We need a scanning stage for a particle detection tool that one of our customers builds, about 40 a year. It spins a bare 200 mm wafer (SEMI M1, 53 g) at 1,500 rpm while an arm swings two laser heads over it. Each spot has to cover centre to rim, cross the turning centre within 0.02 mm and repeat as well. Each head must refocus at least 1 mm either way after set-up. On a stop (IEC 60204-1, category 1) the wafer must stand still within 3 s. And please, no particles of our own on it. A 300 mm variant may follow: put edge locators for that wafer on the turntable now, but only 200 mm has to work.

The tool gives us 80 V for the drives, 300 W in all, and vacuum at 0.8 bar below the room. Detectors and amplifiers stay in its cabinet. Its frame holds us from below with four M10 screws on 280 x 416 mm and two 8 mm dowels 416 mm apart on the centre line. The bay is 620 mm square, centred on that pattern, arm movement included, with 350 mm clear below the mounting face. The robot's fork is 3 mm thick, 150 mm wide over two tines with 110 mm between them. The installers lift with a spreader frame on four upright legs; keep the stage under 150 kg without its shipping stand, which is ours to design too and should be cheap.

We're a small turning, milling and plate shop. The mill has 450 mm of cross travel, and there's no money for patterns or moulds. Aim for 35,000 euros in parts and labour.

# The design

**Two spots on one arc**

The wafer weighs next to nothing, so the loads here are inertia, stray air and small errors of position. The bay settles the layout first. Putting the two heads at opposite ends of a balanced arm would suit the bearings, but changing from one head to the other then takes half a turn, and the heads sweep a full circle of about 305 mm radius. That circle only fits a 620 mm bay if the arm pivots in the middle, and the turntable then sticks out. So both heads sit side by side on one end, on an arc through the spindle's axis.

The arc's radius is 250 mm. The table's flange has a radius of 112 and the drum under the platter 137, so 250 leaves 1 mm between them. A longer arm would push the heads towards the bay wall. The spots lie 90 mm either side of the arm's centre line, or 21.1 degrees each. Moving from one head on centre to the other takes 42.2 degrees, and centre to rim takes 2 asin(100/500) = 23.1 degrees, which falls inside that. I allow 60 degrees. The near spot can then also reach a small mirror target on the deck.

**The swing axis**

The axis is upright, so gravity asks no torque of it. If all of the estimated 9 kg of arm and heads sat at 250 mm, the inertia would be 0.56 kg m2. Reaching 30 deg/s in 0.1 s then takes 0.56 x 5.2 = 2.9 N m. A gearbox could give that from a small motor, but one arc minute of backlash is 0.07 mm at the spot, against 0.02 allowed. I use a frameless direct-drive motor, 8 N m rated and 24 peak, with an optical ring of 15,744 lines. One line is 0.1 mm at the spot, so the signal must be interpolated; a hundredfold gives 1 micron.

Two 7012 angular-contact bearings stand back to back with 48 mm between centres. The same pessimistic 9 kg at 250 mm makes 22 N m, or 460 N on each, which is little for them. The counterweight in the arm, 1.83 kg at 48 mm, therefore takes off only 0.9 N m. Balancing the arm fully would add mass and inertia for nothing.

A complete bought rotary table would save fitting work. Its housing, flange, shaft and covers are turned parts that we can make ourselves, so the cost aim decides for building it from motor, bearings and encoder. Two dogs on the column meet a polyurethane bumper 5 degrees past each end of the range.

**Base and stand**

The pattern budget rules out a casting. The base is laser-cut S235 plate: a 25 mm deck on a box 138 deep with 12 mm walls. The two walls alone are more than eight times as stiff in bending as the deck (2 x 12 x 138³ against 470 x 25³). The box is 350 wide, which keeps it 17 mm inside the host's spot faces.

Welding distorts, so the axis pad and the floor pad carry 1 mm of stock. After stress relief the seats of both axes are bored in one clamping from above, and the floor pad and feet are cut in one from below. The feet, 416 apart, are within the mill's 450 mm. The deck's edges, 470 apart, are not, so they are broken on the router's table while the plate is loose.

The stand is sawn 38 x 89 pine with wood screws, about 7 kg.

**Spinning, and stopping in 3 s**

A plain aluminium disc 320 across and 10 thick has ½mr² = 0.028 kg m2. With the motor's 1.3 N m peak it stops in 0.028 x 157/1.3 = 3.4 s, which is too long. Pockets 6.5 deep underneath bring the rotor to about 0.02 and the stop to 2.4 s. The disc is that large because of the 300 mm locators: eight tall acetal pins on a 307 circle. Eight short pins on 207 centre the 200 mm wafer with 0.25 mm of play.

Both rings leave two of ten places empty for the robot. The tall pins leave 237 mm there, enough for a 200 mm wafer to pass. The chuck is 100 across, so each tine clears it by 5 mm and the short pins by more than 3. Under the wafer there are 5 mm for a 3 mm fork. The missing pins would unbalance the rotor, so the pocket in their gap is 0.75 shallower, and ten set screws trim the rest in the finished stage.

The motor could stand beside the spindle with a belt, which saves height but adds dust and side load. In line, through a bellows coupling, the stack ends 313 mm below the mounting face, so it fits. The shaft is 42CrMo4, with bearing seat, platter pilot and both shoulders ground in one holding. The platter is lapped on both faces.

**Keeping our own dirt off the wafer**

A rubbing vacuum seal would shed. Instead the 24.94 mm shaft runs in a 25 mm bronze ring with 0.03 of gap all round. It leaks, an estimated 5 to 10 l/min, and I use that leak. The drum has no inlet from the base, and a duct through the bearing cartridge lets the ring's upper land draw air in under the platter and down into the vacuum line. Both sides of the sealed bearings then see the same pressure. Bronze, because an accidental touch must not seize the shaft.

The chuck's grooves cover about 600 mm2, so a full 0.8 bar there would hold the wafer with 48 N; the leak takes some of that. Off centre by 0.25 mm at full speed, the wafer pulls sideways with 0.3 N.

**The heads**

Each head is a box of milled 7075 parts with a folded sheet lid. Inside, a dome carries the laser on its axis and 32 fibre tips aimed at the spot. The lenses are 2.5 across and 53 mm away, so they take in 32 x 4.9/53² = 0.056 sr. The dome rides on a size 9 profile rail, pushed by a voice coil. The moving parts come to about 0.2 kg, so holding them takes 2 N of the coil's 8. Without power they settle on a rubber buffer, still 43 mm above the wafer, so no brake is needed.

The fibre legs are short and stiff. If their far ends were fixed to the head they would flex with every focus move, so a yoke on the slider carries those ends too. A silicone bellows closes the head towards the wafer.

No sensible tolerance brings a spot onto the spindle's axis within 0.02 through so many pieces. Each head therefore gets a steel shim, ground to between 0.8 and 3.2 after measuring. From the nominal 2, that shifts the radius by 1.2 x 233/250 = 1.1 mm either way. Its slots are open below, so it draws out upwards once the head's screws are slack.

**Leads, assembly, service**

With 60 degrees of swing no slip ring is needed. The arm's lead runs up the 32 mm bore of the shaft, clamped at both ends, and twists. The fibre bundles rise over the swing axis for the same reason.

The table is built on the bench and lowered in, then the spindle cartridge. Encoder, coupling and motor follow from below, then platter, column, arm and the heads from their clean bench. Shims and balance come last. The table's read head and limit board hang under a sensor plate, in the open until the plain cover goes on.

**Check against the brief**

- Centre to rim, both heads: met, 42.2 degrees needed of 60.
- Spot within 0.02 mm, and repeatability: to be tested; the shim's 1.1 mm each way covers the 1.0 allowed for fits, lengths and the laser's pointing together.
- Refocus 1 mm: met, 2 mm of stroke less 0.8 for height tolerances leaves 1.2. At 20 mm/s and full speed it follows a wobble of only 0.13 mm either way, so the wafer's run-out must stay small.
- 1,500 rpm: to be tested; drag is estimated at 0.17 N m of 0.33.
- Stop in 3 s: met, 2.4 s at the motor's peak torque, which the tool's amplifier has to supply.
- Fork: met. Vacuum hold: to be tested, since the leak lowers the vacuum at the chuck.
- Bay: met. The platter reaches 276 mm from centre and a head 294 with the arm at its bumper, of 310. Depth 313 of 350.
- Mounting: the four M10 threads on 280 x 416 mm and the two reamed 8 mm holes 416 apart match the frame. The holes are held only to 0.15 in position, so one must become a slot, or they may not pass over both dowels.
- Mass: met, about 128 kg of 150 without the stand. The M6 eyes are rated 75 kg, so two alone carry it, but only on upright legs.
- 300 W: to be summed, then tested. Run-up at peak torque takes 1.3 x 157 = 204 W at the shaft alone; if losses and the other loads bring that past 300, the spindle's run-up current must be limited.
- Particles: to be tested.
- 300 mm: locators fitted; chuck and focus would have to change.
- Cost: not costed; prices of bought parts and our hours have to be added up against the 35,000 euros before release. The welded base, home-built table and pine stand serve it.

Weak spots I accept: the platter's pilot play can shift balance by 24 g mm of the 49 allowed, so the trim is checked whenever the platter has been off. The focus carriage's screws engage only 2.5 mm. The vacuum leak never stops.

design.py (build123d, millimetres) builds the pieces and their assembly, and ends with product, the parts list, where each made piece names the folder of its shop programs. Its other words: bodies: what moves as one, the first standing still; joins: how the copies of a body hold; joints: a tree, each at 0 in the pose drawn; stops: copies that meet at the end of a range; cables: drawn only; order: each copy with the way it comes from, and how far; show: about six seconds of the product at work; bends: pressed aside as the other moves; part_of: the larger machine; yearly: how many are made in a year; spec: the ratings, loads, sizes and flows of such a product; drives: what moves each axis; tools: tool points with their payload; tolerances: datums, sizes and fits that matter, by piece. Part 1 of 4:

FILE: design.py
"""Rotary wafer stage with a two-head scanning arm, on its timber shipping stand."""

import functools
import math

from build123d import *


EDGE = 0.5  # lead-in on turned edges, and the break on the open edges of plates and pockets
FIT, EASY_FIT = 0.04, 0.08  # play of a pilot in a bored seat and in a milled one, taken off the spigot
CLOSE_FIT = 0.01  # play of the pilots that keep the rotor in balance
SLIP, TIGHT = 0.03, 0.02  # a dowel's hole is wider in the piece that slides over it, and narrower in the one that holds it
SPACER_PLAY = 0.1  # of a bearing spacer on its shaft or in its bore
PROUD = 0.5  # an outer ring stands out of its seat, so that the cap clamps it
# Socket cap screws by size: pitch, clearance hole, head, counterbore, key.
METRIC = {2: (0.4, 2.2, 3.8, 4.3, 1.5), 3: (0.5, 3.4, 5.5, 6, 2.5), 4: (0.7, 4.5, 7, 8, 3), 5: (0.8, 5.5, 8.5, 10, 4), 6: (1, 6.6, 10, 11, 5), 8: (1.25, 9, 13, 15, 6)}
PITCH = {m: sizes[0] for m, sizes in METRIC.items()} | {10: 1.5, 16: 1.5}  # M16 x 1.5 is a cable gland's thread
FINE_PITCH = {6: 0.75, 8: 1}  # of barrel sensors (M8 x 1: IEC 60947-5-2) and fibre plugs
KEY_PIN, KEY_PIN_IN = (3, 12), 7  # the small dowels, and how deep they are pressed in
UP, DOWN, RIGHT, LEFT, BACK, FRONT = (0, 0, 1), (0, 0, -1), (1, 0, 0), (-1, 0, 0), (0, 1, 0), (0, -1, 0)


def polar(r, angle):
    return r * math.cos(math.radians(angle)), r * math.sin(math.radians(angle))


def circle_of(pitch_d, count, first=0):
    return [polar(pitch_d / 2, first + k * 360 / count) for k in range(count)]


def keyed_circle(pitch_d, count, first=0, odd=8):
    """A bolt circle whose last hole is set back, so that it goes together one way only."""
    return circle_of(pitch_d, count, first)[:-1] + [polar(pitch_d / 2, first - 360 / count - odd)]


def corners_of(x, y, centre=(0, 0)):
    return [(centre[0] + i * x, centre[1] + j * y) for i, j in ((1, 1), (-1, 1), (-1, -1), (1, -1))]


def level(spots, z):
    return [(x, y, z) for x, y in spots]


def shifted(spots, by):
    return [(x + by[0], y + by[1]) for x, y in spots]


# Shipping stand
TIMBER_T, TIMBER_W = 38, 89
POST_H, RAIL_L, SILL_L = 332, 328, 526
STAND_X, TRESTLE_Y = -5, 220.5
POST_X, SKID_X = (RAIL_L - TIMBER_T) / 2, (SILL_L - TIMBER_W) / 2
SKID_L = 2 * TRESTLE_Y + TIMBER_W
POST_SCREWS = [(0, -22), (0, 22)]
SKID_SCREWS = [(-22, 8), (14, 14), (8, -14)]
STAND_H = POST_H + 2 * TIMBER_T

# Welded base; heights on it count from the top of the deck
DECK_W, DECK_T = 550, 25
DECK_D = 470
DECK_Z = STAND_H + DECK_T
WALL_T, WALL_H, WALL_Y, WALL_R = 12, 138, 175, 2
RIB_X, RIB_PITCH, LONG_RIB_Y = -8, 234, 100
GUSSET_X, GUSSET_T, GUSSET_TOP, GUSSET_FOOT, GUSSET_H = 196, 15, 54, 6, 128
PAD_H, PAD_STOCK = 7, 1  # a pad's height at its seats, and what is faced off there
PAD_Z, BOX_Z = DECK_Z + PAD_H, STAND_H - WALL_H
PAD_WAIST, PAD_LAND, PAD_VENTS, VENT_D = 70, (138, 222), circle_of(180, 4, 45), 9  # the land between two seats stays raw; the vents let air out in the furnace
FLOOR_PAD_X, FLOOR_PAD_W, FLOOR_PAD_T = RIB_X + RIB_PITCH / 2, 254, 11
FLOOR_SEAT_W, FLOOR_VENTS = 174, corners_of(45, 140, (0, 25))
SEAM = 6  # the fillet seams at the ends of floor pad and plate pad are bevels of the pads
FEET, FOOT_SPOT, HOST_DOWELS = corners_of(140, 208), (32, 1), [(0, -208), (0, 208)]  # the host's frame takes the deck on four spot faces, with M10 screws from below and two 8 dowels
# The eyes are for a spreader frame with four upright legs: 64 kg on each if only two carry.
EYES = [(-262, -218, 62), (240, -218, 35), (240, 218, 35), (-262, 218, 62)]  # x, y and the turn at which each comes tight
REACH = 250  # from the swing axis to the spindle, and to each laser spot
SWING = (-134, -25)
SPIN = (SWING[0] + REACH, SWING[1])

# Fittings on the deck
PLATE_AT, PLATE_W, PLATE_D, PLATE_T = (-155, -191), 160, 68, 6
PLATE_PAD_W, PLATE_PAD_D, PLATE_PAD_T = 152, 60, 8
PLATE_SCREWS = corners_of(55, 22)
BAR_AT, BAR_L, BAR_W, BAR_H, BAR_FOOT = (9.5, -195), 165, 18, 21, 3
BAR_SCREWS = [(-60, 0), (15, 0)]
TARGET_W, TARGET_T, TARGET_H, TARGET_LUG_W, TARGET_LUG_H = 55, 12, 66.5, 24, 86
TARGET_AT = (BAR_AT[0] + BAR_L / 2 - TARGET_W, BAR_AT[1] - BAR_W / 2, DECK_Z + 4)
TARGET_SCREWS = [(10, 10.5), (45, 10.5)]
TARGET_RELIEF = (24, 55, 2)  # from, to, depth
MIRROR_AT, MIRROR_WAY = (10, -3.5, 76), Vector(-5, 7, 7).normalized()
CELL_D, CELL_T, MIRROR_D, MIRROR_T = 36, 4, 32, 1.5

FLANGE_D, FLANGE_H, FLANGE_PILOT, PILOT_H = 224, 26, 196, 3
FLANGE_SCREWS, HOUSING_SCREWS = keyed_circle(209, 6, 30), keyed_circle(166, 6, 45)
HOUSING_D, TABLE_L = 190, 188  # from the flange's pilot to the bottom of the cover
HOUSING_L = 126
HOUSING_Z = PAD_Z - PILOT_H - HOUSING_L
# Read head, limit board and earth screw hang under the sensor plate, open to hand and gauge until the cover goes on.
SENSOR_RIM, SENSOR_FLOOR, SENSOR_BORE, SENSOR_SCREWS = 8, 8, 80, keyed_circle(175, 3, 25)
SENSOR_Z = HOUSING_Z - SENSOR_RIM - PILOT_H  # its underside
STATOR_WAY, STATOR_WAY_D = (63, 0), 20  # for the stator's leads
COVER_T, COVER_PILOT, COVER_SCREWS = 6, 160, circle_of(175, 4, 272)
COVER_Z = PAD_Z - PILOT_H - TABLE_L
COVER_H = HOUSING_Z - SENSOR_RIM - COVER_Z
TABLE_BEARING = (60, 95, 18)  # 7012: bore, outside, width
TABLE_SPAN, TABLE_NECK = 30, 140  # between the bearings; the housing's pilot
TABLE_TOP = PAD_Z + 4  # top of the upper bearing
TABLE_FOOT = TABLE_TOP - 2 * TABLE_BEARING[2] - TABLE_SPAN
TABLE_CAP_T, TABLE_CAP_SCREWS = 6, circle_of(116, 6)
STATOR_D, ROTOR_D, ROTOR_BORE, STACK, END_TURNS = 150, 100, 52, 30, 8  # the rotor's key passes through the lock nut's thread
STATOR_Z = TABLE_FOOT - 56
ROTOR_L, ROTOR_Z = STACK + 2, STATOR_Z - 1
SHAFT_Z, SHAFT_BORE, SHAFT_HEAD = ROTOR_Z + 3, 32, 100
KEY_W, KEY_L, KEY_DEPTH, KEY_Z = 6, 20, 3.5, 14  # DIN 6885 A
SCALE_D, SCALE_T, SCALE_Z = 100, 10, SENSOR_Z - 12
HUB_Z, HUB_D, HUB_SHOULDER, HUB_SEAT = SCALE_Z - 4.5, 60, 76, 20.5
HUB_SCREWS, HUB_DOWEL = circle_of(42, 4, 45), [polar(21, 180)]
MAGNET_R, MAGNET_ANGLE, MAGNET_REACH = 23, 90, 13  # south pole down; a Hall switch trips so many degrees short of the magnet's middle
READER = (36, 16, 14)  # length, width, height
READER_Y = -(SCALE_D / 2 + 1 + READER[1] / 2)
READER_SCREWS = [(-12, 0), (12, 0)]
READER_DOWELS = shifted(READER_SCREWS, (0, READER_Y - (READER[1] + KEY_PIN[0]) / 2))  # the read head's back lies against them
BOARD_T, BOARD_R, BOARD_HOLE, SPACER_H, LIMIT_SPACER_H = 1.6, 3, 3.2, 12, 20
LIMIT_Z = SENSOR_Z - LIMIT_SPACER_H - BOARD_T
LIMIT_BOARD, LIMIT_BOARD_SLOT, LIMIT_BOARD_SCREWS = (108, 76), (-34, 13, -13, 13), corners_of(49, 33)
LIMIT_SOCKETS = [(-41, 0), (46, -16), (46, 16)]  # feedback lead, encoder, stator
BUSH_D, BUSH_BORE, BUSH_PANEL = 25, 20, 3
LEAD_D, LEAD_GRIP, LEAD_X, LEAD_HOLE = 6, 5.4, (7.5, -7.5, 0), 24  # two jaws under the cover squeeze the stator, feedback and arm leads by a tenth
JAW, JAW_SCREW_X, JAW_FOOT = (54, 14, 10), 16, (22.5, 7)
TABLE_EARTH, BASE_EARTH, TERMINAL_T, TERMINAL_L = (39, 56), (64, 145), 0.8, 16

# Column and stops
COLUMN_D, COLUMN_H, COLUMN_BORE, COLUMN_WEB = 137, 84, 100, 17
COLUMN_Z = PAD_Z + FLANGE_H + 1
COLUMN_SOCKET, COLUMN_PILOT = 60, 110
COLUMN_SCREWS, COLUMN_DOWEL = circle_of(80, 6), [polar(40, 30)]
ARM_SCREWS, ARM_DOWEL = circle_of(123, 6), [polar(61.5, 30)]
ARM_ANGLE = -21
SWING_RANGE, OVERTRAVEL = (-14, 46), 5  # the end switches trip half way from the range to the bumper
BAND_R, BAND_T, BAND_H, BAND_FROM, BAND_TO = FLANGE_D / 2, 12, 28, 227, 288
BAND_SCREWS = [polar(BAND_R - BAND_T / 2, BAND_FROM + a) for a in (6, 25, 55)]
STOP_R, STOP_ANGLE, BUMPER_D, BUMPER_H, STOP_POST_D = 90, 194, 22, 17, 12
STOP_RING, STOP_SPIGOT = 3, 14  # seat and head of the post; its depth in the flange
# A dog is lower than the bumper, so that it passes between the post's seat and head, and is let into the column.
DOG_W, DOG_H, DOG_ROOT, DOG_R, DOG_SCREWS, DOG_SEAT = 40, BUMPER_H - 2, 63, 92, (-10, 10), 11
DOG_Z, DOG_NOTCH_R = PAD_Z + FLANGE_H + STOP_RING + 1 - COLUMN_Z, 4
DOG_TOUCH = math.degrees(math.asin((BUMPER_D + DOG_W) / 2 / STOP_R))
DOG_ANGLES = [STOP_ANGLE + DOG_TOUCH + OVERTRAVEL - SWING_RANGE[0] - ARM_ANGLE, STOP_ANGLE - DOG_TOUCH - OVERTRAVEL - SWING_RANGE[1] - ARM_ANGLE]
LIMIT_ANGLES = [MAGNET_ANGLE + ARM_ANGLE + sum(SWING_RANGE) / 2 + k * ((SWING_RANGE[1] - SWING_RANGE[0] + OVERTRAVEL) / 2 + MAGNET_REACH) for k in (-1, 0, 1)]  # end, home and end switches
INDEX_PIN = [polar(34, 270 - ARM_ANGLE - sum(SWING_RANGE) / 2)]  # puts the ring's index under the read head at home

# Arm: x runs out along it from the swing axis, z up from its underside
ARM_Z = COLUMN_Z + COLUMN_H
ARM_TAIL, ARM_NOSE, ARM_W, ARM_H = -88, 143, 164, 75
ARM_CORNER, ARM_FLARE, ARM_FLARE_X = 16, 18, 113
ARM_LOW_CHAMFER, ARM_TOP_CHAMFER = 8, 4
ARM_FLOOR, ARM_POCKET, POCKET_R = 14, (-72, 125, 132), 12  # pocket: from, to, width
LID_T, LID_LAP, LID_BUSH = 3, 10, (92, 0)
LID_SCREWS = [(x, y) for x in (-50, 27, 104) for y in (-70.5, 70.5)]
# Two clamps on the lid hold each head's pair of fibre bundles. The arch from head to front clamp takes the focus stroke;
# behind the rear clamp the bundles rise over the swing axis, so that the host's loop sees little but the turn.
BUNDLE_D, BUNDLE_BEND, BUNDLE_CLAMPS, BUNDLE_CLAMP, BUNDLE_PITCH = 3.5, 25, [(82, 44), (16, 16)], (10, 22, 7), 11
ARM_VENTS = [(112, -55), (112, 55)]
WEIGHT_X, WEIGHT, WEIGHT_SCREWS = -48, (44, 124, 44), [(-4, -54), (-4, 54)]  # takes a ninth of the arm's moment, and the bearings the rest
P_CLIP_EYE, P_CLIP_SCREW, P_CLIP_T = 4.5, 11, 2  # holds the arm lead on the counterweight
HEAD_BOARD_X, HEAD_BOARD, HEAD_BOARD_SCREWS = 92, (60, 92), corners_of(25, 41)
HEAD_SOCKETS, ARM_SOCKET_X, BOND_SOCKET = [(22, 8), (22, 25), (2, 39)], -22, (-10, 0)  # laser, coil and height sensor of a head; arm lead; the heads' earth wires
BOND_PITCH, BOND_PLUG_H = 3.96, 16.5  # JST VH: the earth wires' plug latches, and fits no other socket of the board
SOCKET_Z, BOND_Z = (ARM_FLOOR + SPACER_H + BOARD_T + plug for plug in (8, BOND_PLUG_H))
CARRIER_T, CARRIER_W, CARRIER_H = 10, 280, 79
CARRIER_MIDDLE = 38
CARRIER_SCREWS, CARRIER_DOWELS = corners_of(86, 22, (0, CARRIER_MIDDLE)), [(-40, CARRIER_MIDDLE), (40, CARRIER_MIDDLE)]
SENSOR_ARM_W, SENSOR_ARM_L, SENSOR_BLOCK_L = 26, 109, 34
SENSOR_BEAM, SENSOR_BLOCK = (45, 73), (33, 61)  # from and to in height
SENSOR_ARM_SCREWS = [(0, 52), (0, 66)]
PROBE_D, PROBE_X, PROBE_LOCKS = 10, SENSOR_ARM_L - SENSOR_ARM_W / 2, (50, 41)
CLIP_X, CLIP_EYE = 66, 16

# Heads: the origin lies over the laser spot on top of the head plate; +y is outward on the far head
SPOT_Y = 90
SPOT_X = math.sqrt(REACH**2 - SPOT_Y**2)
HEAD_Z = ARM_Z - 10
# Each head has a shim of its own, ground to 0.8 .. 3.2 so that its spot crosses the spindle's axis within 0.01. That is 1.1 of radius each way, against
# 1.0 for all fits, lengths and the laser's pointing together. Its slots are open below: it is drawn out by its lug once the head's screws are slack.
SHIM_T, SHIM_SLOT, SHIM_LUG = 2, 6, (-12, 8, 6)  # lug: from y, to y, height
HEAD_BACK = ARM_NOSE + SHIM_T + CARRIER_T - SPOT_X
BACK_T, BACK_H = 10, 89
HEAD_IN, HEAD_OUT, CHEEK_T = -34, 50, 6
CHEEK_H, CHEEK_EAR, CHEEK_KNEE, CHEEK_NOSE, CHEEK_NOSE_H = 81, 8, -32, -3, 58
CHEEK_SLOPE = math.degrees(math.atan2(CHEEK_H - CHEEK_NOSE_H, CHEEK_NOSE - CHEEK_KNEE))
CHEEK_Y = (HEAD_IN + CHEEK_T / 2, HEAD_OUT - CHEEK_T / 2)
CHEEK_SCREWS, CHEEK_DOWEL, CHEEK_LOW_SCREW, CHEEK_RECESS = (54, 67), 60.5, 9, (6.5, 21, 3)  # recess: width, height, depth
STRIP_NOTCH, CLAMP_NOTCH = (-34, -18.5, 20), (-8, 6, 28)  # from x, to x, height; x, from z, to z
CLAMP_T, CLAMP_SCREWS, CLAMP_Z = 2, (10.5, 23.5), 17  # the middle screws are set on the bench, and the wedge is pushed against their tips
STRIP_FROM, STRIP_TO, STRIP_Z, STRIP_T, STRIP_GAP = -68, -22, (7, 18), 4, 0.5  # the side strips carry nothing here
STRIP_SEAM = (-59, 0.4)  # x, depth
STRIP_SCREWS, FOOT_SCREWS = (-29.5, -23), (-64, -14.5)
HEAD_SCREWS = [(39, z) for z in (74, 45, 33, 21)] + [(20, 74), (20, 21)]
HEAD_DOWELS = [(-20, 45), (20, 58)]
HEAD_PLATE_T, HEAD_PLATE_FROM, HEAD_TIP, HEAD_TIP_Y, LEDGE = 7, -70, 53, 21, 3
WEDGE_FROM, WEDGE_H, WEDGE_TIP_H, WEDGE_CHAMFER = -2.5, 57, 15.5, 2
WEDGE_SLOPE = math.degrees(math.atan2(WEDGE_H - WEDGE_TIP_H, HEAD_TIP - WEDGE_FROM))
WEDGE_ROOM_W, WEDGE_ROOM = 57, [(29, 27), (19, 35), (10, 43)]  # steps of the room inside: to x, height
WEDGE_SCREWS, WEDGE_PLUG = [(44, -22), (38, 12)], (27, 24)
HEAD_LID_T, HEAD_LID_R, HEAD_LID_FROM, HEAD_LID_SCREW_X, HEAD_LID_SCREW_S = 1.5, 2, -66, -44, 31
HEAD_LID_BUSH, HEAD_BUSH = (-55, 33), (14, 11)  # hole and bore: the voice coil's plug passes
INSERT_D, INSERT_GAP, INSERT_Z = 40, 1, -6
DISH_D, DOME_RIM, DOME_BOSS, DOME_H, DOME_SLOPE = 34, 44, 16, 25, 14
FIBRE_D, FIBRE_RINGS, FIBRES_IN_RING = 3, (11, 16), 16  # rings: degrees off the laser's axis
# Each leg of a fan-out is a 0.7 bundle of 0.05 silica fibres in a sleeve, which bears a radius of 15. It ends in a steel tip with a collar,
# whose lens gathers the scatter into it: 32 lenses take in 0.056 sr.
LEG_D, LEG_BEND, TIP_L, TIP_COLLAR, TIP_LENS = 1, 16, 13, (4, 2), 2.5
LASER_D, LASER_BORE, LASER_L, LASER_Z, LASER_LOCK_Z, APERTURE = 8, 8.1, 30, 2, 20, 4
ISOLATOR_T = 3  # the wafer mirrors a third of the beam; the isolator lets 0.1% of the beam back to the diode
ISOLATOR_Z = LASER_Z - ISOLATOR_T
FOCUS = 2  # stroke each way: 0.8 for the heights of all pieces from head to wafer, the rest to follow the wafer
BUFFER_D, BUFFER_H, BUFFER_HOLE, BUFFER_STEM, BUFFER_X = 11, 1.5, 7, 3, -57.5  # the slider's rubber stops; x of the upper one
SLIDER_Z, BELLOWS_SEAT = BUFFER_H + FOCUS, (54, 4.5)  # bellows and lower buffer shut the head's inside off from the wafer
SLIDER_T, SLIDER_D, SLIDER_W, SLIDER_WALL = 6, 52, 26, 5.5
GUIDE_H, GUIDE_RAIL_Z, GUIDE_HOLES, GUIDE_Z = 10, (2, 57), (9.5, 49.5), 29.5  # size 9 profile rail
CARRIAGE_SCREWS = corners_of(7.5, 5, (0, GUIDE_Z))
GUIDE_W, GUIDE_PLAY, GUIDE_SLOT, GUIDE_SLOT_END = 9, 0.1, 1, 60.5  # the rail lies in a slot of the head back
GUIDE_X = HEAD_BACK + BACK_T - GUIDE_SLOT
SLIDER_X = GUIDE_X + GUIDE_H
COIL_X, COIL_D, COIL_SCREWS = -39, 25, [(-6, 0), (6, 0)]
COIL_SEAT, COIL_GAP = 1.5, 0.5  # the magnet's register in the bridge; the air round the coil
BRIDGE_Z, BRIDGE_T, BRIDGE_W, BRIDGE_TO, BRIDGE_SCREWS, BRIDGE_DOWELS = 62, 10, 34, -24, (-7, 7), (-14, 14)
# A yoke on the slider carries the fan-outs' ferrules, so that both ends of every leg move with the dome and no leg flexes.
YOKE_T, YOKE_W, YOKE_FROM, YOKE_TO, YOKE_GAP = 6, 54, -61.5, -33, 28  # the gap passes the magnet
YOKE_Z, YOKE_SCREWS = BRIDGE_Z - SLIDER_Z - YOKE_T, [(SLIDER_X + SLIDER_WALL / 2, y) for y in (-9.5, 9.5)]
FERRULE_D, FERRULES, FERRULE_ENDS = 6, [(-43, -21), (-43, 21)], (-2, 40)
FIBRE_PLUG_Z, FIBRE_PLUG_NUT, FIBRE_PLUG_L = YOKE_Z + FERRULE_ENDS[1], 6, 9  # a bundle's plug is screwed onto each ferrule above the lid
HEIGHT_PROBE, HEIGHT_PROBE_H, HEIGHT_NUT = (-33, -21), 20, (6, 10, 3)  # the probe stays over the wafer out to its rim; nut: thread, across flats, height

# Spindle
SPINDLE_PAD_D, DRUM_D, DRUM_BORE, DRUM_H, DRUM_LID_T = 272, 274, 236, 24, 9
DRUM_SCREWS, DRUM_LID_BORE = circle_of(255, 6, 30), 90
PLATTER_D, PLATTER_T = 320, 10
PLATTER_Z = PAD_Z + DRUM_H + DRUM_LID_T + 1
PIN_PLACES, PIN_FIRST, PIN_COUNT = 10, 47, 8
PIN_ANGLES = [PIN_FIRST + k * 360 / PIN_PLACES for k in range(PIN_COUNT)]
PIN_TIP_D, PIN_POINT, PIN_STUD, PIN_RELIEF = 6.5, 8, 9.5, 1.5
TALL_PIN, SHORT_PIN = (11, 21, 12), (10, 4.8, 9.2)  # body across and high; height of the tip. The short pins' shoulders stay 0.2 under the wafer
# This is the stage for 200 wafers: the short pins centre one (SEMI M1) with 0.25 of play, and chuck and focus are made for it.
TALL_PIN_R, SHORT_PIN_R = 153.5, 103.5  # the tall pins carry nothing in this version
# The pocket in the pins' gap is shallower by the 950 g mm of the missing pins. The rotor is trimmed last, in its own bearings on the finished base, with
# the encoder's index and an accelerometer on the deck: to ISO 21940 grade G2.5, 49 g mm at 1500 rpm, by taking set screws of 64 g mm each out of the platter's top.
# On their pilots the platter then has 24 g mm of play each way and the chuck plate 2; the trim is checked whenever the platter has been off.
BALANCE_PAD, BALANCE_SCREWS = 0.75, circle_of(2 * TALL_PIN_R, PIN_PLACES, PIN_FIRST + 180 / PIN_PLACES)
PIN_GAP = (PIN_ANGLES[0] + PIN_ANGLES[-1]) / 2 + 180
PLATTER_POCKET, PLATTER_RIB = (44, 144, 6.5), 14  # from radius, to radius, depth
PLATTER_PILOT, PLATTER_SCREWS = 24, keyed_circle(42, 4, 45)
CHUCK_D, CHUCK_T, CHUCK_SCREWS = 100, 5, circle_of(87, 5, PIN_FIRST)  # a robot's fork passes on both sides
CHUCK_PILOT, CHUCK_PILOT_L = 8, 4
VACUUM_R, VACUUM_W, VACUUM_DEPTH, VACUUM_BORE = 36, 1.5, 0.5, 4
CHUCK_BREAK = 0.2  # on every edge under the wafer
WAFER_Z = PLATTER_Z + PLATTER_T + CHUCK_T + 0.725
SPINDLE_BEARING, SPINDLE_SPAN = (30, 55, 13), 60  # 7006
SPINDLE_TOP = PAD_Z + 18
SPINDLE_FOOT = SPINDLE_TOP - 2 * SPINDLE_BEARING[2] - SPINDLE_SPAN
CARTRIDGE_D, CARTRIDGE_FLANGE, CARTRIDGE_Z, CARTRIDGE_MOUTH = 80, 130, SPINDLE_FOOT - 12, 49
CARTRIDGE_SCREWS, SPINDLE_CAP_SCREWS, SPINDLE_CAP_T = circle_of(108, 6), circle_of(68, 4), 5
FEED_D, FEED_H, FEED_ANGLE, FEED_PORT, FEED_SPOT = CARTRIDGE_D - 2, 28, 262, 14, (10, 0.5)  # the port is spot-faced for the elbow's gasket
FEED_SCREW_D, FEED_SCREW_FIRST = 64, 45
FEED_SCREWS = circle_of(FEED_SCREW_D, 4, FEED_SCREW_FIRST)
FEED_Z = CARTRIDGE_Z - FEED_H
# The vacuum crosses to the shaft without touching it: two lands of 12 with a gap of 0.03 leak 5 to 10 l/min. The ring floats on its pilot,
# and is centred on the shaft with foil as its screws are tightened.
FEED_BORE, FEED_GAP, FEED_FLOAT, FEED_GROOVE = 25, 0.03, 0.3, (22, 4)
FEED_ROOM = 40
# The drum has no inlet from the base, so the platter's ribs pump nothing out of it. A duct through the cartridge joins it to the room over the feed ring:
# the sealed bearings have the same pressure on both sides, and the upper land draws 2.4 l/min in under the platter and down the duct, into the vacuum line.
DUCT_D, DUCT_R, DUCT_ANGLE, DUCT_SLOT = 5.5, 33, 150, (8, 6)  # the slot at its foot: width, depth
SPINDLE_D = FEED_BORE - 2 * FEED_GAP
SPINDLE_HEAD, SPINDLE_SHOULDER, SPINDLE_BORE, SPINDLE_END = 56, SPINDLE_BEARING[0] + 6, 15, 12
DRIVE_PLATE, DRIVE_PILOT = (232, 170, 16), 140
DRIVE_SCREWS = [(x, y) for x in (-107, 0, 107) for y in (-76, 76)]
DRIVE_Z = BOX_Z - FLOOR_PAD_T - DRIVE_PLATE[2]
ENCODER_BOX, ENCODER_BOX_X = (176, 130, 21), -5
ENCODER_ROOM, ENCODER_OUTLET = (140, 100, 15), (54, -39)
ENCODER_BOX_SCREWS, ENCODER_BOX_DOWELS = corners_of(79, 56, (ENCODER_BOX_X, 0)), shifted([(-79, 0), (79, 20)], (ENCODER_BOX_X, 0))
ENCODER_BOX_Z = DRIVE_Z - ENCODER_BOX[2]
DISC_D, DISC_BORE, DISC_Z, DISC_READER_SCREWS = 60, 20, DRIVE_Z - 6, [(38, -9), (38, 9)]
DISC_TRAVEL = 3  # free seat above the disc: it is slid against a 1 mm gauge on the reader and clamped there, whatever the heights of base and shaft
BELL_D, BELL_H, BELL_BORE, BELL_PILOT, BELL_SCREWS = 100, 48, 60, 70, circle_of(84, 4, 45)
MOTOR_Z = ENCODER_BOX_Z - BELL_H
MOTOR_W, MOTOR_L, MOTOR_PILOT, MOTOR_SHAFT, MOTOR_SCREWS = 57, 78, 38.1, 9.525, corners_of(23.57, 23.57)  # NEMA 23
MOTOR_FLANGE, MOTOR_SEAM, MOTOR_SIDE = 5, 24, 5
COUPLING_D, COUPLING_L, COUPLING_Z = 32, 32, MOTOR_Z + 12
COUPLING_SCREW = (10, 17)  # the motor hub's clamp screw: off the axis, above the motor; its notch is the index sensor's target
SPINDLE_Z = COUPLING_Z + 20
INDEX_Z, INDEX_BODY_Z, INDEX_BODY = COUPLING_SCREW[1], 21, (5, 11)  # the body: from and to, off its seat
INDEX_SPOT, INDEX_NUT, INDEX_THREAD = (18, 1), (8, 13, 4), 13  # the lock nut bears on a spot face
FILTER_D, FILTER_L, TIE_Z = 14, 32, MOTOR_Z + 31
FILTER_AT = polar((BELL_D + FILTER_D) / 2, FEED_ANGLE)

# Plugs
PLUG_L, SHORT_PLUG_L, ROUND_PLUG, INDEX_PLUG_D, INDEX_PLUG_L, COUPLER_L = 60, 40, (26, 52), 10, 26, 24
GLAND_L, CONDUIT_L, CONDUIT_PITCH = 25, 60, 3


# ---------------------------------------------------------------- features

NOTES = []  # what the shop needs to know of the piece in hand: its holes, turned section, grooves and threads


def piece(make):
    @functools.cache
    @functools.wraps(make)
    def built(*sizes):
        NOTES.append({"holes": [], "section": [], "grooves": [], "threads": []})
        part = make(*sizes)
        part.notes = NOTES.pop()
        return part

    return built


def outline(corners, plane=Plane.XY):
    """A sketch through corners (u, v) or (u, v, radius)."""
    with BuildSketch(plane) as sketch:
        Polygon(*[c[:2] for c in corners], align=None)
        for u, v, radius in (c for c in corners if len(c) > 2):
            fillet(vertices().sort_by_distance((u, v, 0))[0], radius)
    return sketch.sketch


def rectangle(x0, x1, y0, y1, z=0, r=0):
    return outline([(x, y, r) if r else (x, y) for x, y in ((x0, y0), (x1, y0), (x1, y1), (x0, y1))], Plane.XY.offset(z))


def centred(length, width, z=0, r=0):
    return rectangle(-length / 2, length / 2, -width / 2, width / 2, z, r)


def rounds(d, spots=((0, 0),), z=0):
    with BuildSketch(Plane.XY.offset(z)) as sketch:
        with Locations(*spots):
            Circle(d / 2)
    return sketch.sketch


def rims(plate):
    """The outlines of a plate's two faces."""
    return ShapeList(edge for k in (0, -1) for edge in plate.faces().sort_by(Axis.Z)[k].outer_wire().edges())


def section(outside, inside=(), start=0, edge=EDGE):
    """The half section of a turned piece from its steps (diameter, up to z), with every outer corner chamfered."""

    def side(steps):
        levels = [start] + [z for _, z in steps]
        return [(d / 2, z) for (d, _), low, high in zip(steps, levels, levels[1:]) for z in (low, high)]

    corners = [Vector(p) for p in side(outside) + side(inside or [(0, outside[-1][1])])[::-1]]
    points = []
    for a, b, c in zip(corners[-1:] + corners, corners, corners[1:] + corners[:1]):
        size = min(edge, (b - a).length / 2.5, (c - b).length / 2.5)
        if b.X > 0 and size > 0.1 and (b - a).cross(c - b).Z > 0:
            points += [b + (a - b).normalized() * size, b + (c - b).normalized() * size]
        else:
            points.append(b)
    return kept(outline([(p.X, p.Y) for p in points], Plane.XZ))


def kept(half_section):
    NOTES[-1]["section"] = half_section
    return half_section


def thread(d, pitch, start, end, relief):
    """An outside thread from its free end, with a relief groove beyond it."""
    low, high = sorted((end, end + math.copysign(relief, end - start)))
    root = round(d - 1.4 * pitch, 1)
    revolve(outline([(root / 2, low), (d / 2 + 0.01, low), (d / 2 + 0.01, high), (root / 2, high)], Plane.XZ), Axis.Z, mode=Mode.SUBTRACT)
    NOTES[-1]["grooves"].append((root, low, high))
    NOTES[-1]["threads"].append({"male": True, "d": d, "pitch": pitch, "from": [0, 0, start], "to": [0, 0, end]})


def drilled(spots, way, d, depth, through=True, tap=0, tap_depth=0, ream=False, bore=None, sink=0, fine=False):
    """Holes from the spots along way; bore: a counterbore's diameter and depth; sink: a countersink's diameter; fine: the tap has the fine pitch."""
    pitch = (FINE_PITCH if fine else PITCH).get(tap, 0)
    mouth = [(bore[0] / 2, 0), (bore[0] / 2, bore[1])] if bore else [(sink / 2, 0)] if sink else []
    first = bore[1] if bore else (sink - d) / 2 if sink else 0
    wall = [(tap / 2, first), (tap / 2, tap_depth)] if tap else [(d / 2, first), (d / 2, depth)]
    if tap and tap_depth < depth:
        wall += [(d / 2, tap_depth), (d / 2, depth)]
    point = 0 if through else 0.3 * d
    cutter = Solid.revolve(Face(Wire.make_polygon([(r, 0, z) for r, z in [(0, 0), *mouth, *wall, (0, depth + point)]])), 360, Axis.Z)
    with Locations(*[Location(Plane(spot, z_dir=way)) for spot in spots]):
        add(cutter, mode=Mode.SUBTRACT)
    NOTES[-1]["holes"] += [dict(at=tuple(Vector(s)), way=tuple(Vector(way).normalized()), d=d, depth=depth, through=through, tap=tap, pitch=pitch, tap_depth=tap_depth, ream=ream, bore=bore, sink=sink) for s in spots]


def tapped(spots, way, m, depth, through=False, fine=False):
    pitch = (FINE_PITCH if fine else PITCH)[m]
    drilled(spots, way, round(m - pitch + 1e-6, 1), depth if through else depth + 3 * pitch, through, tap=m, tap_depth=depth, fine=fine)


def cleared(spots, way, m, depth, seat=0, sunk=False):
    """Clearance holes; seat: the depth of a counterbore; sunk: for an ISO 10642 head."""
    drilled(spots, way, METRIC[m][1], depth, bore=(METRIC[m][3], seat) if seat else None, sink=2.24 * m if sunk else 0)


def reamed(spots, way, d, depth, through=False):
    drilled(spots, way, d, depth, through, ream=True)


def other_hand(part):
    add(part)
    mirror(about=Plane.XZ, mode=Mode.REPLACE)
    flip = lambda v: (v[0], -v[1], v[2])
    NOTES[-1]["holes"] = [{**h, "at": flip(h["at"]), "way": flip(h["way"])} for h in part.notes["holes"]]


def along(spot, way, distance):
    return tuple(Vector(spot) + Vector(way).normalized() * distance)


# ---------------------------------------------------------------- stand

POST_SCREW_SPOTS = [p for x in (-POST_X, POST_X) for p in shifted(POST_SCREWS, (x, 0))]
SKID_SCREW_SPOTS = [(x, end * (y - TRESTLE_Y)) for end in (1, -1) for x, y in SKID_SCREWS]


@piece
def make_sill():
    with BuildPart() as sill:
        extrude(centred(SILL_L, TIMBER_W), TIMBER_T)
        drilled(level(POST_SCREW_SPOTS, 0), UP, 5.5, TIMBER_T, sink=10)
        drilled(level([(side * (SKID_X + x), y) for side in (1, -1) for x, y in SKID_SCREWS], TIMBER_T), DOWN, 3, 33, through=False)
    return sill.part


@piece
def make_post():
    with BuildPart() as post:
        extrude(centred(TIMBER_T, TIMBER_W), POST_H)
        drilled(level(POST_SCREWS, 0), UP, 3, 33, through=False)
        drilled(level(POST_SCREWS, POST_H), DOWN, 3, 33, through=False)
    return post.part


@piece
def make_rail():
    with BuildPart() as rail:
        extrude(centred(RAIL_L, TIMBER_W), TIMBER_T)
        drilled(level(POST_SCREW_SPOTS, TIMBER_T), DOWN, 5.5, TIMBER_T, sink=10)
    return rail.part


@piece
def make_skid():
    with BuildPart() as skid:
        extrude(centred(TIMBER_W, SKID_L), TIMBER_T)
        drilled(level(SKID_SCREW_SPOTS, TIMBER_T), DOWN, 5.5, TIMBER_T, sink=10)
    return skid.part


# ---------------------------------------------------------------- welded base


@piece
def make_deck():
    with BuildPart() as deck:
        extrude(centred(DECK_W, DECK_D, -DECK_T, r=6), DECK_T)
        chamfer(rims(deck), EDGE)
        extrude(rounds(HOUSING_D + 4, [SWING]), -DECK_T, mode=Mode.SUBTRACT)
        extrude(rounds(CARTRIDGE_D + 4, [SPIN]), -DECK_T, mode=Mode.SUBTRACT)
        tapped(level(shifted(FLANGE_SCREWS, SWING) + shifted(CARTRIDGE_SCREWS, SPIN), 0), DOWN, 6, 13)
        drilled(level([eye[:2] for eye in EYES], 0), DOWN, 5, DECK_T, tap=6, tap_depth=13)
        tapped(level(shifted(DRUM_SCREWS, SPIN) + shifted(PLATE_SCREWS, PLATE_AT) + shifted(BAR_SCREWS, BAR_AT), 0), DOWN, 5, 12)
        extrude(rounds(FOOT_SPOT[0], FEET, -DECK_T), FOOT_SPOT[1], mode=Mode.SUBTRACT)
        tapped(level(FEET, FOOT_SPOT[1] - DECK_T), UP, 10, 14)
        reamed(level(HOST_DOWELS, -DECK_T), UP, 8, 12)
    return deck.part


@piece
def make_wall():
    with BuildPart() as wall:
        extrude(centred(DECK_W, WALL_H), WALL_T)
        fillet(edges().filter_by(Axis.Z).group_by(Axis.Y)[0], WALL_R)
        chamfer(rims(wall).filter_by(lambda edge: edge.center().Y < WALL_H / 4), EDGE)
    return wall.part


@piece
def make_cross_rib():
    with BuildPart() as rib:
        extrude(centred(2 * (WALL_Y - WALL_T), WALL_H), WALL_T)
        chamfer(rims(rib).group_by(Axis.Y)[0], EDGE)
    return rib.part


@piece
def make_long_rib():
    with BuildPart() as rib:
        extrude(centred(RIB_PITCH - WALL_T, WALL_H), WALL_T)
        chamfer(rims(rib).group_by(Axis.Y)[0], EDGE)
    return rib.part


@piece
def make_gusset():
    with BuildPart() as gusset:
        extrude(outline([(0, 0), (0, -GUSSET_H), (GUSSET_FOOT, -GUSSET_H), (GUSSET_TOP, -GUSSET_FOOT), (GUSSET_TOP, 0)]), GUSSET_T)
    return gusset.part


@piece
def make_axis_pad():  # the seats of both axes are one plate, cut in one clamping
    with BuildPart() as pad:
        swing = (-REACH, 0)
        with BuildSketch():
            Circle(SPINDLE_PAD_D / 2)
            Rectangle(REACH, PAD_WAIST, align=(Align.MAX, Align.CENTER))
            with Locations(swing):
                Circle(FLANGE_D / 2)
            fillet(vertices().filter_by(lambda v: abs(v.Y) > 1), 5)
        extrude(amount=PAD_H)
        extrude(rounds(PAD_LAND[1], z=PAD_H) - rounds(PAD_LAND[0], z=PAD_H), PAD_STOCK)
        extrude(rounds(FLANGE_PILOT, [swing]) + rounds(CARTRIDGE_D), PAD_H, mode=Mode.SUBTRACT)
        extrude(rounds(VENT_D, PAD_VENTS), PAD_H + PAD_STOCK, mode=Mode.SUBTRACT)
        cleared(level(shifted(FLANGE_SCREWS, swing) + CARTRIDGE_SCREWS, PAD_H), DOWN, 6, PAD_H)
        cleared(level(DRUM_SCREWS, PAD_H), DOWN, 5, PAD_H)
    return pad.part


@piece
def make_plate_pad():
    with BuildPart() as pad:
        extrude(centred(PLATE_PAD_W, PLATE_PAD_D), PLATE_PAD_T)
        chamfer(faces().sort_by(Axis.Z)[-1].edges().filter_by(Axis.Y), SEAM)
        cleared(level(PLATE_SCREWS, PLATE_PAD_T), DOWN, 5, PLATE_PAD_T)
    return pad.part


@piece
def make_floor_pad():
    with BuildPart() as pad:
        left = FLOOR_PAD_X - FLOOR_PAD_W / 2 - SPIN[0]
        extrude(rectangle(left, left + FLOOR_PAD_W, -WALL_Y - SPIN[1], WALL_Y - SPIN[1], -PAD_STOCK), FLOOR_PAD_T + PAD_STOCK)
        chamfer(faces().sort_by(Axis.Z)[0].edges().filter_by(Axis.Y), SEAM)
        extrude(centred(2 * FLOOR_PAD_W, FLOOR_SEAT_W), -PAD_STOCK, mode=Mode.SUBTRACT)
        chamfer(edges().filter_by(Axis.X).group_by(Axis.Z)[0] + edges().filter_by(Axis.Y).group_by(Axis.Z)[-1], EDGE)
        extrude(rounds(DRIVE_PILOT), FLOOR_PAD_T, mode=Mode.SUBTRACT)
        extrude(rounds(VENT_D, FLOOR_VENTS, -PAD_STOCK), FLOOR_PAD_T + PAD_STOCK, mode=Mode.SUBTRACT)
        tapped(level(DRIVE_SCREWS, 0), UP, 5, FLOOR_PAD_T, through=True)  # two run on into the cross rib above, which is drawn without them
        tapped(level([BASE_EARTH], -PAD_STOCK), UP, 5, FLOOR_PAD_T + PAD_STOCK, through=True)
    return pad.part


# ---------------------------------------------------------------- fittings on the deck


@piece
def make_pad_plate():
    with BuildPart() as plate:
        extrude(centred(PLATE_W, PLATE_D, r=2), PLATE_T)
        cleared(level(PLATE_SCREWS, PLATE_T), DOWN, 5, PLATE_T)
    return plate.part


@piece
def make_target_bar():
    with BuildPart() as bar:
        extrude(centred(BAR_L, BAR_W, BAR_FOOT), BAR_H - BAR_FOOT)
        extrude(centred(BAR_L - 6, BAR_W - 6, r=3), BAR_FOOT)
        cleared(level(BAR_SCREWS, BAR_H), DOWN, 5, BAR_H, seat=5.5)
        tapped([(BAR_L / 2 - TARGET_W + x, -BAR_W / 2, TARGET_AT[2] - DECK_Z + z) for x, z in TARGET_SCREWS], BACK, 3, 8)
    return bar.part


@piece
def make_target_bracket():
    with BuildPart() as bracket:
        extrude(outline([(0, 0), (TARGET_W, 0), (TARGET_W, TARGET_H), (TARGET_LUG_W, TARGET_H, 5.5), (TARGET_LUG_W, TARGET_LUG_H, 8), (0, TARGET_LUG_H)], Plane.XZ), TARGET_T)
        low, high, depth = TARGET_RELIEF
        extrude(rectangle(0, TARGET_W, -TARGET_T, depth - TARGET_T, low), high - low, mode=Mode.SUBTRACT)
        split(bisect_by=Plane(MIRROR_AT, z_dir=MIRROR_WAY), keep=Keep.BOTTOM)
        cleared([(x, -TARGET_T, z) for x, z in TARGET_SCREWS], BACK, 3, TARGET_T, seat=3.2)
        tapped([MIRROR_AT], -MIRROR_WAY, 3, 6.5)
    return bracket.part


@piece
def make_mirror_cell():
    with BuildPart() as cell:
        floor = CELL_T - MIRROR_T
        revolve(section([(CELL_D, CELL_T)], [(0, floor), (MIRROR_D + 0.1, CELL_T)], edge=0.3), Axis.Z)
        cleared([(0, 0, floor)], DOWN, 3, floor, sunk=True)
    return cell.part


# ---------------------------------------------------------------- rotary table


@piece
def make_foot_flange():
    with BuildPart() as flange:
        revolve(section([(FLANGE_PILOT - EASY_FIT, 0), (FLANGE_D, FLANGE_H)], [(TABLE_NECK, 16), (SHAFT_HEAD + 1, FLANGE_H)], start=-PILOT_H), Axis.Z)
        cleared(level(FLANGE_SCREWS, FLANGE_H), DOWN, 6, FLANGE_H, seat=8)
        cleared(level(HOUSING_SCREWS, FLANGE_H), DOWN, 6, FLANGE_H + PILOT_H, seat=7)
        tapped(level(BAND_SCREWS, FLANGE_H), DOWN, 4, 9)
        drilled(level([polar(STOP_R, STOP_ANGLE)], FLANGE_H), DOWN, 5, FLANGE_H + PILOT_H, tap=6, tap_depth=FLANGE_H + PILOT_H, bore=(STOP_POST_D, STOP_SPIGOT))
    return flange.part


@piece
def make_table_housing():
    with BuildPart() as housing:
        top, seat, stator = TABLE_TOP - PROUD - HOUSING_Z, TABLE_FOOT - HOUSING_Z, STATOR_Z - HOUSING_Z
        bores = [(COVER_PILOT, stator - 4), (STATOR_D, stator + STACK), (STATOR_D - 6, seat - 14), (TABLE_BEARING[1] - 9, seat), (TABLE_BEARING[1], top)]
        revolve(section([(HOUSING_D, HOUSING_L), (TABLE_NECK - FIT, top)], bores), Axis.Z)
        tapped(level(HOUSING_SCREWS, HOUSING_L), DOWN, 6, 15)
        tapped(level(TABLE_CAP_SCREWS, top), DOWN, 4, 12)
        tapped(level(COVER_SCREWS, 0), UP, 5, 10)
        tapped(level(SENSOR_SCREWS, 0), UP, 4, 10)
    return housing.part


@piece
def make_table_shaft():
    with BuildPart() as shaft:
        rotor, seat, top, head = ROTOR_Z + ROTOR_L - SHAFT_Z, TABLE_FOOT - SHAFT_Z, TABLE_TOP - SHAFT_Z, COLUMN_Z - SHAFT_Z
        steps = [(ROTOR_BORE - FIT, rotor), (TABLE_BEARING[0], top), (TABLE_BEARING[0] + 10, top + 8), (SHAFT_HEAD, head), (COLUMN_SOCKET - FIT, head + 4)]
        revolve(section(steps, [(SHAFT_BORE, head + 4)]), Axis.Z)
        thread(TABLE_BEARING[0], 2, rotor, seat - 2, 4)
        with BuildSketch(Plane((ROTOR_BORE / 2 - KEY_DEPTH, 0, KEY_Z), x_dir=UP, z_dir=RIGHT)):
            SlotOverall(KEY_L, KEY_W)
        extrude(amount=KEY_W, mode=Mode.SUBTRACT)
        tapped(level(COLUMN_SCREWS, head), DOWN, 6, head - top - 8, through=True)
        reamed(level(COLUMN_DOWEL, head), DOWN, 5 - TIGHT, 10)
        tapped(level(HUB_SCREWS, 0), UP, 4, 11)
        reamed(level(HUB_DOWEL, 0), UP, KEY_PIN[0] - TIGHT, KEY_PIN_IN)
    return shaft.part


@piece
def make_table_inner_spacer():
    with BuildPart() as spacer:
        revolve(section([(TABLE_BEARING[0] + 10, TABLE_SPAN)], [(TABLE_BEARING[0] + SPACER_PLAY, TABLE_SPAN)]), Axis.Z)
    return spacer.part


@piece
def make_table_outer_spacer():
    with BuildPart() as spacer:
        revolve(section([(TABLE_BEARING[1] - SPACER_PLAY, TABLE_SPAN)], [(TABLE_BEARING[1] - 10, TABLE_SPAN)]), Axis.Z)
    return spacer.part


@piece
def make_table_cap():
    with BuildPart() as cap:
        revolve(section([(TABLE_NECK - 10, TABLE_CAP_T)], [(TABLE_BEARING[1] - 9, 1), (TABLE_BEARING[0] + 11, TABLE_CAP_T)]), Axis.Z)
        cleared(level(TABLE_CAP_SCREWS, TABLE_CAP_T), DOWN, 4, TABLE_CAP_T)
    return cap.part

@piece
def make_encoder_hub():
    with BuildPart() as hub:
        shoulder, face = SCALE_Z + SCALE_T - HUB_Z, ROTOR_Z - HUB_Z
        revolve(section([(HUB_D - FIT, shoulder), (HUB_SHOULDER, face), (ROTOR_BORE - FIT, face + 2.5)], [(SHAFT_BORE, face + 2.5)]), Axis.Z)
        cleared(level(HUB_SCREWS, 0), UP, 4, face + 2.5, seat=HUB_SEAT)
        reamed(level(HUB_DOWEL, face + 2.5), DOWN, KEY_PIN[0] + SLIP, 6)
        reamed(level(INDEX_PIN, shoulder), UP, KEY_PIN[0] - TIGHT, KEY_PIN_IN)
        drilled(level([polar(MAGNET_R, MAGNET_ANGLE)], 0), UP, 6.1, 3, through=False)
    return hub.part


@piece
def make_sensor_plate():
    with BuildPart() as plate:
        rim = PILOT_H + SENSOR_RIM
        revolve(section([(COVER_PILOT - FIT, PILOT_H), (HOUSING_D, rim), (COVER_PILOT - FIT, rim + PILOT_H)], [(SENSOR_BORE, SENSOR_FLOOR), (STATOR_D, rim + PILOT_H)]), Axis.Z)
        cleared(level(SENSOR_SCREWS, PILOT_H), UP, 4, SENSOR_RIM, sunk=True)
        cleared(level(COVER_SCREWS, PILOT_H), UP, 5, SENSOR_RIM)
        drilled(level([STATOR_WAY], 0), UP, STATOR_WAY_D, SENSOR_FLOOR, sink=STATOR_WAY_D + 2)
        tapped(level(LIMIT_BOARD_SCREWS + shifted(READER_SCREWS, (0, READER_Y)), 0), UP, 3, SENSOR_FLOOR, through=True)
        tapped(level([TABLE_EARTH], 0), UP, 5, SENSOR_FLOOR, through=True)
        reamed(level(READER_DOWELS, 0), UP, KEY_PIN[0] - TIGHT, SENSOR_FLOOR, through=True)
    return plate.part


@piece
def make_table_cover():
    with BuildPart() as cover:
        revolve(section([(HOUSING_D, COVER_H)], [(LEAD_HOLE, COVER_T), (COVER_PILOT, COVER_H)]), Axis.Z)
        cleared(level(COVER_SCREWS, COVER_H), DOWN, 5, COVER_H)
        tapped(level([JAW_FOOT, (-JAW_FOOT[0], -JAW_FOOT[1])], COVER_T), DOWN, 4, COVER_T, through=True)
    return cover.part


@piece
def make_lead_jaw():
    with BuildPart() as jaw:
        length, width, height = JAW
        extrude(rectangle(-length / 2, length / 2, 0, width), height)
        extrude(rounds(LEAD_GRIP, [(x, 0) for x in LEAD_X]), height, mode=Mode.SUBTRACT)
        cleared([(JAW_SCREW_X, width, height / 2)], FRONT, 4, width)
        tapped([(-JAW_SCREW_X, width, height / 2)], FRONT, 4, width, through=True)
        cleared(level([JAW_FOOT], height), DOWN, 4, height)
    return jaw.part


@piece
def make_limit_board():
    with BuildPart() as board:
        extrude(centred(*LIMIT_BOARD, r=BOARD_R), BOARD_T)
        extrude(rectangle(*LIMIT_BOARD_SLOT, r=BOARD_R), BOARD_T, mode=Mode.SUBTRACT)
        extrude(rounds(BOARD_HOLE, LIMIT_BOARD_SCREWS), BOARD_T, mode=Mode.SUBTRACT)
    return board.part


# ---------------------------------------------------------------- column and stops


@piece
def make_column():
    with BuildPart() as column:
        revolve(section([(COLUMN_D, COLUMN_H), (COLUMN_PILOT - EASY_FIT, COLUMN_H + 4)], [(COLUMN_SOCKET, COLUMN_WEB), (COLUMN_BORE, COLUMN_H + 4)]), Axis.Z)
        cleared(level(COLUMN_SCREWS, 0), UP, 6, COLUMN_WEB)
        reamed(level(COLUMN_DOWEL, 0), UP, 5 + SLIP, COLUMN_WEB, through=True)
        tapped(level(ARM_SCREWS, COLUMN_H), DOWN, 6, 15)
        reamed(level(ARM_DOWEL, COLUMN_H), DOWN, 5 - TIGHT, 10)
        for angle in DOG_ANGLES:
            root, top = Plane((*polar(DOG_ROOT, angle), 0), x_dir=(*polar(1, angle + 90), 0), z_dir=(*polar(1, angle), 0)), DOG_Z + DOG_H + DOG_NOTCH_R
            extrude(outline([(-DOG_W / 2, 0), (DOG_W / 2, 0), (DOG_W / 2, top, DOG_NOTCH_R), (-DOG_W / 2, top, DOG_NOTCH_R)], root), COLUMN_D / 2 - DOG_ROOT, mode=Mode.SUBTRACT)
            tapped([root.from_local_coords((y, DOG_Z + DOG_H / 2)) for y in DOG_SCREWS], -root.z_dir, 6, 13.5)
    return column.part


@piece
def make_stop_dog():
    with BuildPart() as dog:
        side = (DOG_W - EASY_FIT) / 2
        extrude(outline([(DOG_ROOT, -side), (DOG_R, -side, 2), (DOG_R, side, 2), (DOG_ROOT, side)]), DOG_H)
        cleared([(DOG_R, y, DOG_H / 2) for y in DOG_SCREWS], LEFT, 6, DOG_R - DOG_ROOT, seat=DOG_SEAT)
    return dog.part


@piece
def make_guard_band():
    with BuildPart() as band:
        revolve(outline([(BAND_R - BAND_T, 0), (BAND_R, 0), (BAND_R, BAND_H), (BAND_R - BAND_T, BAND_H)], Plane.XZ.rotated((0, 0, BAND_FROM))), Axis.Z, BAND_TO - BAND_FROM)
        cleared(level(BAND_SCREWS, BAND_H), DOWN, 4, BAND_H, seat=5)
    return band.part


@piece
def make_stop_post():
    with BuildPart() as post:
        head = STOP_RING + BUMPER_H
        revolve(section([(STOP_POST_D - FIT, head), (BUMPER_D - 1, head + STOP_RING)], start=-STOP_SPIGOT), Axis.Z)
        cleared([(0, 0, head + STOP_RING)], DOWN, 6, STOP_SPIGOT + head + STOP_RING, sunk=True)
    return post.part


@piece
def make_stop_seat():
    with BuildPart() as seat:
        revolve(section([(BUMPER_D - 1, STOP_RING)], [(STOP_POST_D + 0.1, STOP_RING)]), Axis.Z)
    return seat.part


# ---------------------------------------------------------------- arm


def arm_room(more, z):
    start, end, width = ARM_POCKET
    return rectangle(start - more, end + more, -width / 2 - more, width / 2 + more, z, POCKET_R + more)


@piece
def make_arm_box():
    with BuildPart() as arm:
        side = ARM_W / 2
        half = [(ARM_TAIL, side - ARM_CORNER), (ARM_TAIL + ARM_CORNER, side), (ARM_FLARE_X, side, 12), (ARM_FLARE_X + ARM_FLARE, side + ARM_FLARE), (ARM_NOSE, side + ARM_FLARE)]
        extrude(outline([(x, -y, *r) for x, y, *r in half] + half[::-1]), ARM_H)
        chamfer(faces().sort_by(Axis.Z)[0].edges(), ARM_LOW_CHAMFER)
        chamfer(faces().sort_by(Axis.Z)[-1].edges(), ARM_TOP_CHAMFER)
        extrude(arm_room(0, ARM_FLOOR), ARM_H, mode=Mode.SUBTRACT)
        extrude(arm_room(LID_LAP, ARM_H - LID_T), LID_T, mode=Mode.SUBTRACT)
        extrude(rounds(COLUMN_PILOT), ARM_FLOOR, mode=Mode.SUBTRACT)
        underside, _, ledge, top = faces().filter_by(Plane.XY).sort_by(Axis.Z)
        chamfer([edge for face in (underside, ledge, top) for edge in face.inner_wires()[0].edges()], EDGE)
        cleared(level(ARM_SCREWS, ARM_FLOOR), DOWN, 6, ARM_FLOOR, seat=6.5)
        reamed(level(ARM_DOWEL, 0), UP, 5 + SLIP, ARM_FLOOR, through=True)
        drilled(level(ARM_VENTS, 0), UP, 8, ARM_FLOOR, sink=8 + 2 * EDGE)
        tapped(level(shifted(WEIGHT_SCREWS, (WEIGHT_X, 0)), 0), UP, 6, ARM_FLOOR, through=True)
        tapped(level(shifted(HEAD_BOARD_SCREWS, (HEAD_BOARD_X, 0)), 0), UP, 3, ARM_FLOOR, through=True)
        tapped(level(LID_SCREWS, ARM_H - LID_T), DOWN, 3, 8)
        tapped([(ARM_NOSE, y, z) for y, z in CARRIER_SCREWS], LEFT, 5, 13)
        reamed([(ARM_NOSE, y, z) for y, z in CARRIER_DOWELS], LEFT, 5 - TIGHT, 10)
    return arm.part


@piece
def make_arm_lid():
    with BuildPart() as lid:
        extrude(arm_room(LID_LAP - 0.4, 0), LID_T)
        extrude(rounds(BUSH_D, [LID_BUSH]), LID_T, mode=Mode.SUBTRACT)
        cleared(level(LID_SCREWS, LID_T), DOWN, 3, LID_T, sunk=True)
        tapped([(x, side * y, LID_T) for side in (-1, 1) for x, y in BUNDLE_CLAMPS], DOWN, 3, LID_T, through=True)
    return lid.part


@piece
def make_counterweight():
    with BuildPart() as weight:
        extrude(centred(*WEIGHT[:2], r=10), WEIGHT[2])
        cleared(level(WEIGHT_SCREWS, WEIGHT[2]), DOWN, 6, WEIGHT[2])
        tapped([(WEIGHT[0] / 2, -P_CLIP_SCREW, WEIGHT[2] / 2)], LEFT, 4, 9.5)
    return weight.part


@piece
def make_head_board():
    with BuildPart() as board:
        extrude(centred(*HEAD_BOARD, r=BOARD_R), BOARD_T)
        extrude(rounds(BOARD_HOLE, HEAD_BOARD_SCREWS), BOARD_T, mode=Mode.SUBTRACT)
    return board.part


def on_carrier(spots, x):
    """Spots of both heads, on the carrier."""
    return [(x, side * (SPOT_Y + y), z + HEAD_Z - ARM_Z) for side in (-1, 1) for y, z in spots]


@piece
def make_carrier():
    with BuildPart() as carrier:
        extrude(rectangle(0, CARRIER_T, -CARRIER_W / 2, CARRIER_W / 2), CARRIER_H)
        cleared([(CARRIER_T, y, z) for y, z in CARRIER_SCREWS], LEFT, 5, CARRIER_T, seat=5.5)
        reamed([(CARRIER_T, y, z) for y, z in CARRIER_DOWELS], LEFT, 5 + SLIP, CARRIER_T, through=True)
        cleared(on_carrier(HEAD_SCREWS, CARRIER_T), LEFT, 5, CARRIER_T)
        reamed(on_carrier(HEAD_DOWELS, CARRIER_T), LEFT, 4 + SLIP, CARRIER_T, through=True)
        cleared([(0, y, z) for y, z in SENSOR_ARM_SCREWS], RIGHT, 4, CARRIER_T, seat=4.5)
    return carrier.part


@piece
def make_head_shim():
    with BuildPart() as shim:
        (start, end, lug), foot = SHIM_LUG, ARM_Z - HEAD_Z
        extrude(outline([(HEAD_IN, foot), (HEAD_OUT, foot), (HEAD_OUT, BACK_H), (end, BACK_H, 2), (end, BACK_H + lug, 2), (start, BACK_H + lug, 2), (start, BACK_H, 2), (HEAD_IN, BACK_H)]), SHIM_T)
        with BuildSketch():
            for y, z in HEAD_SCREWS + HEAD_DOWELS:
                with Locations((y, 0)):
                    SlotCenterToCenter(2 * z, SHIM_SLOT, rotation=90)
        extrude(amount=SHIM_T, mode=Mode.SUBTRACT)
    return shim.part


@piece
def make_sensor_arm():
    with BuildPart() as arm:
        step = SENSOR_ARM_L - SENSOR_BLOCK_L
        side = [(0, SENSOR_BEAM[0]), (step, SENSOR_BEAM[0], 5.5), (step, SENSOR_BLOCK[0]), (SENSOR_ARM_L, SENSOR_BLOCK[0]), (SENSOR_ARM_L, SENSOR_BLOCK[1]), (step, SENSOR_BLOCK[1], 5.5), (step, SENSOR_BEAM[1]), (0, SENSOR_BEAM[1])]
        extrude(outline(side, Plane.XZ), SENSOR_ARM_W / 2, both=True)
        drilled([(PROBE_X, 0, SENSOR_BLOCK[1])], DOWN, PROBE_D + 0.1, SENSOR_BLOCK[1] - SENSOR_BLOCK[0])
        tapped([(PROBE_X, -SENSOR_ARM_W / 2, PROBE_LOCKS[0])], BACK, 4, SENSOR_ARM_W / 2 - 4, through=True)
        tapped([(SENSOR_ARM_L, 0, PROBE_LOCKS[1])], LEFT, 4, SENSOR_ARM_W / 2 - 4, through=True)
        tapped([(0, y, z) for y, z in SENSOR_ARM_SCREWS], RIGHT, 4, 12)
    return arm.part


# ---------------------------------------------------------------- heads

LID_SLOPE_WAY = (-math.sin(math.radians(CHEEK_SLOPE)), 0, -math.cos(math.radians(CHEEK_SLOPE)))
WEDGE_WAY = (-math.sin(math.radians(WEDGE_SLOPE)), 0, -math.cos(math.radians(WEDGE_SLOPE)))
WEDGE_PLUG_AT = (*WEDGE_PLUG, WEDGE_H - (WEDGE_PLUG[0] - WEDGE_FROM) * math.tan(math.radians(WEDGE_SLOPE)))
SPOT_DEPTH = HEAD_Z - WAFER_Z
DISH_R = math.hypot(SPOT_DEPTH + INSERT_Z, DISH_D / 2)
DOME_SEAT = SLIDER_Z + SLIDER_T


def down_the_cheek(distance, y):
    x, z = polar(distance, -CHEEK_SLOPE)
    return CHEEK_KNEE + x, y, CHEEK_H + z
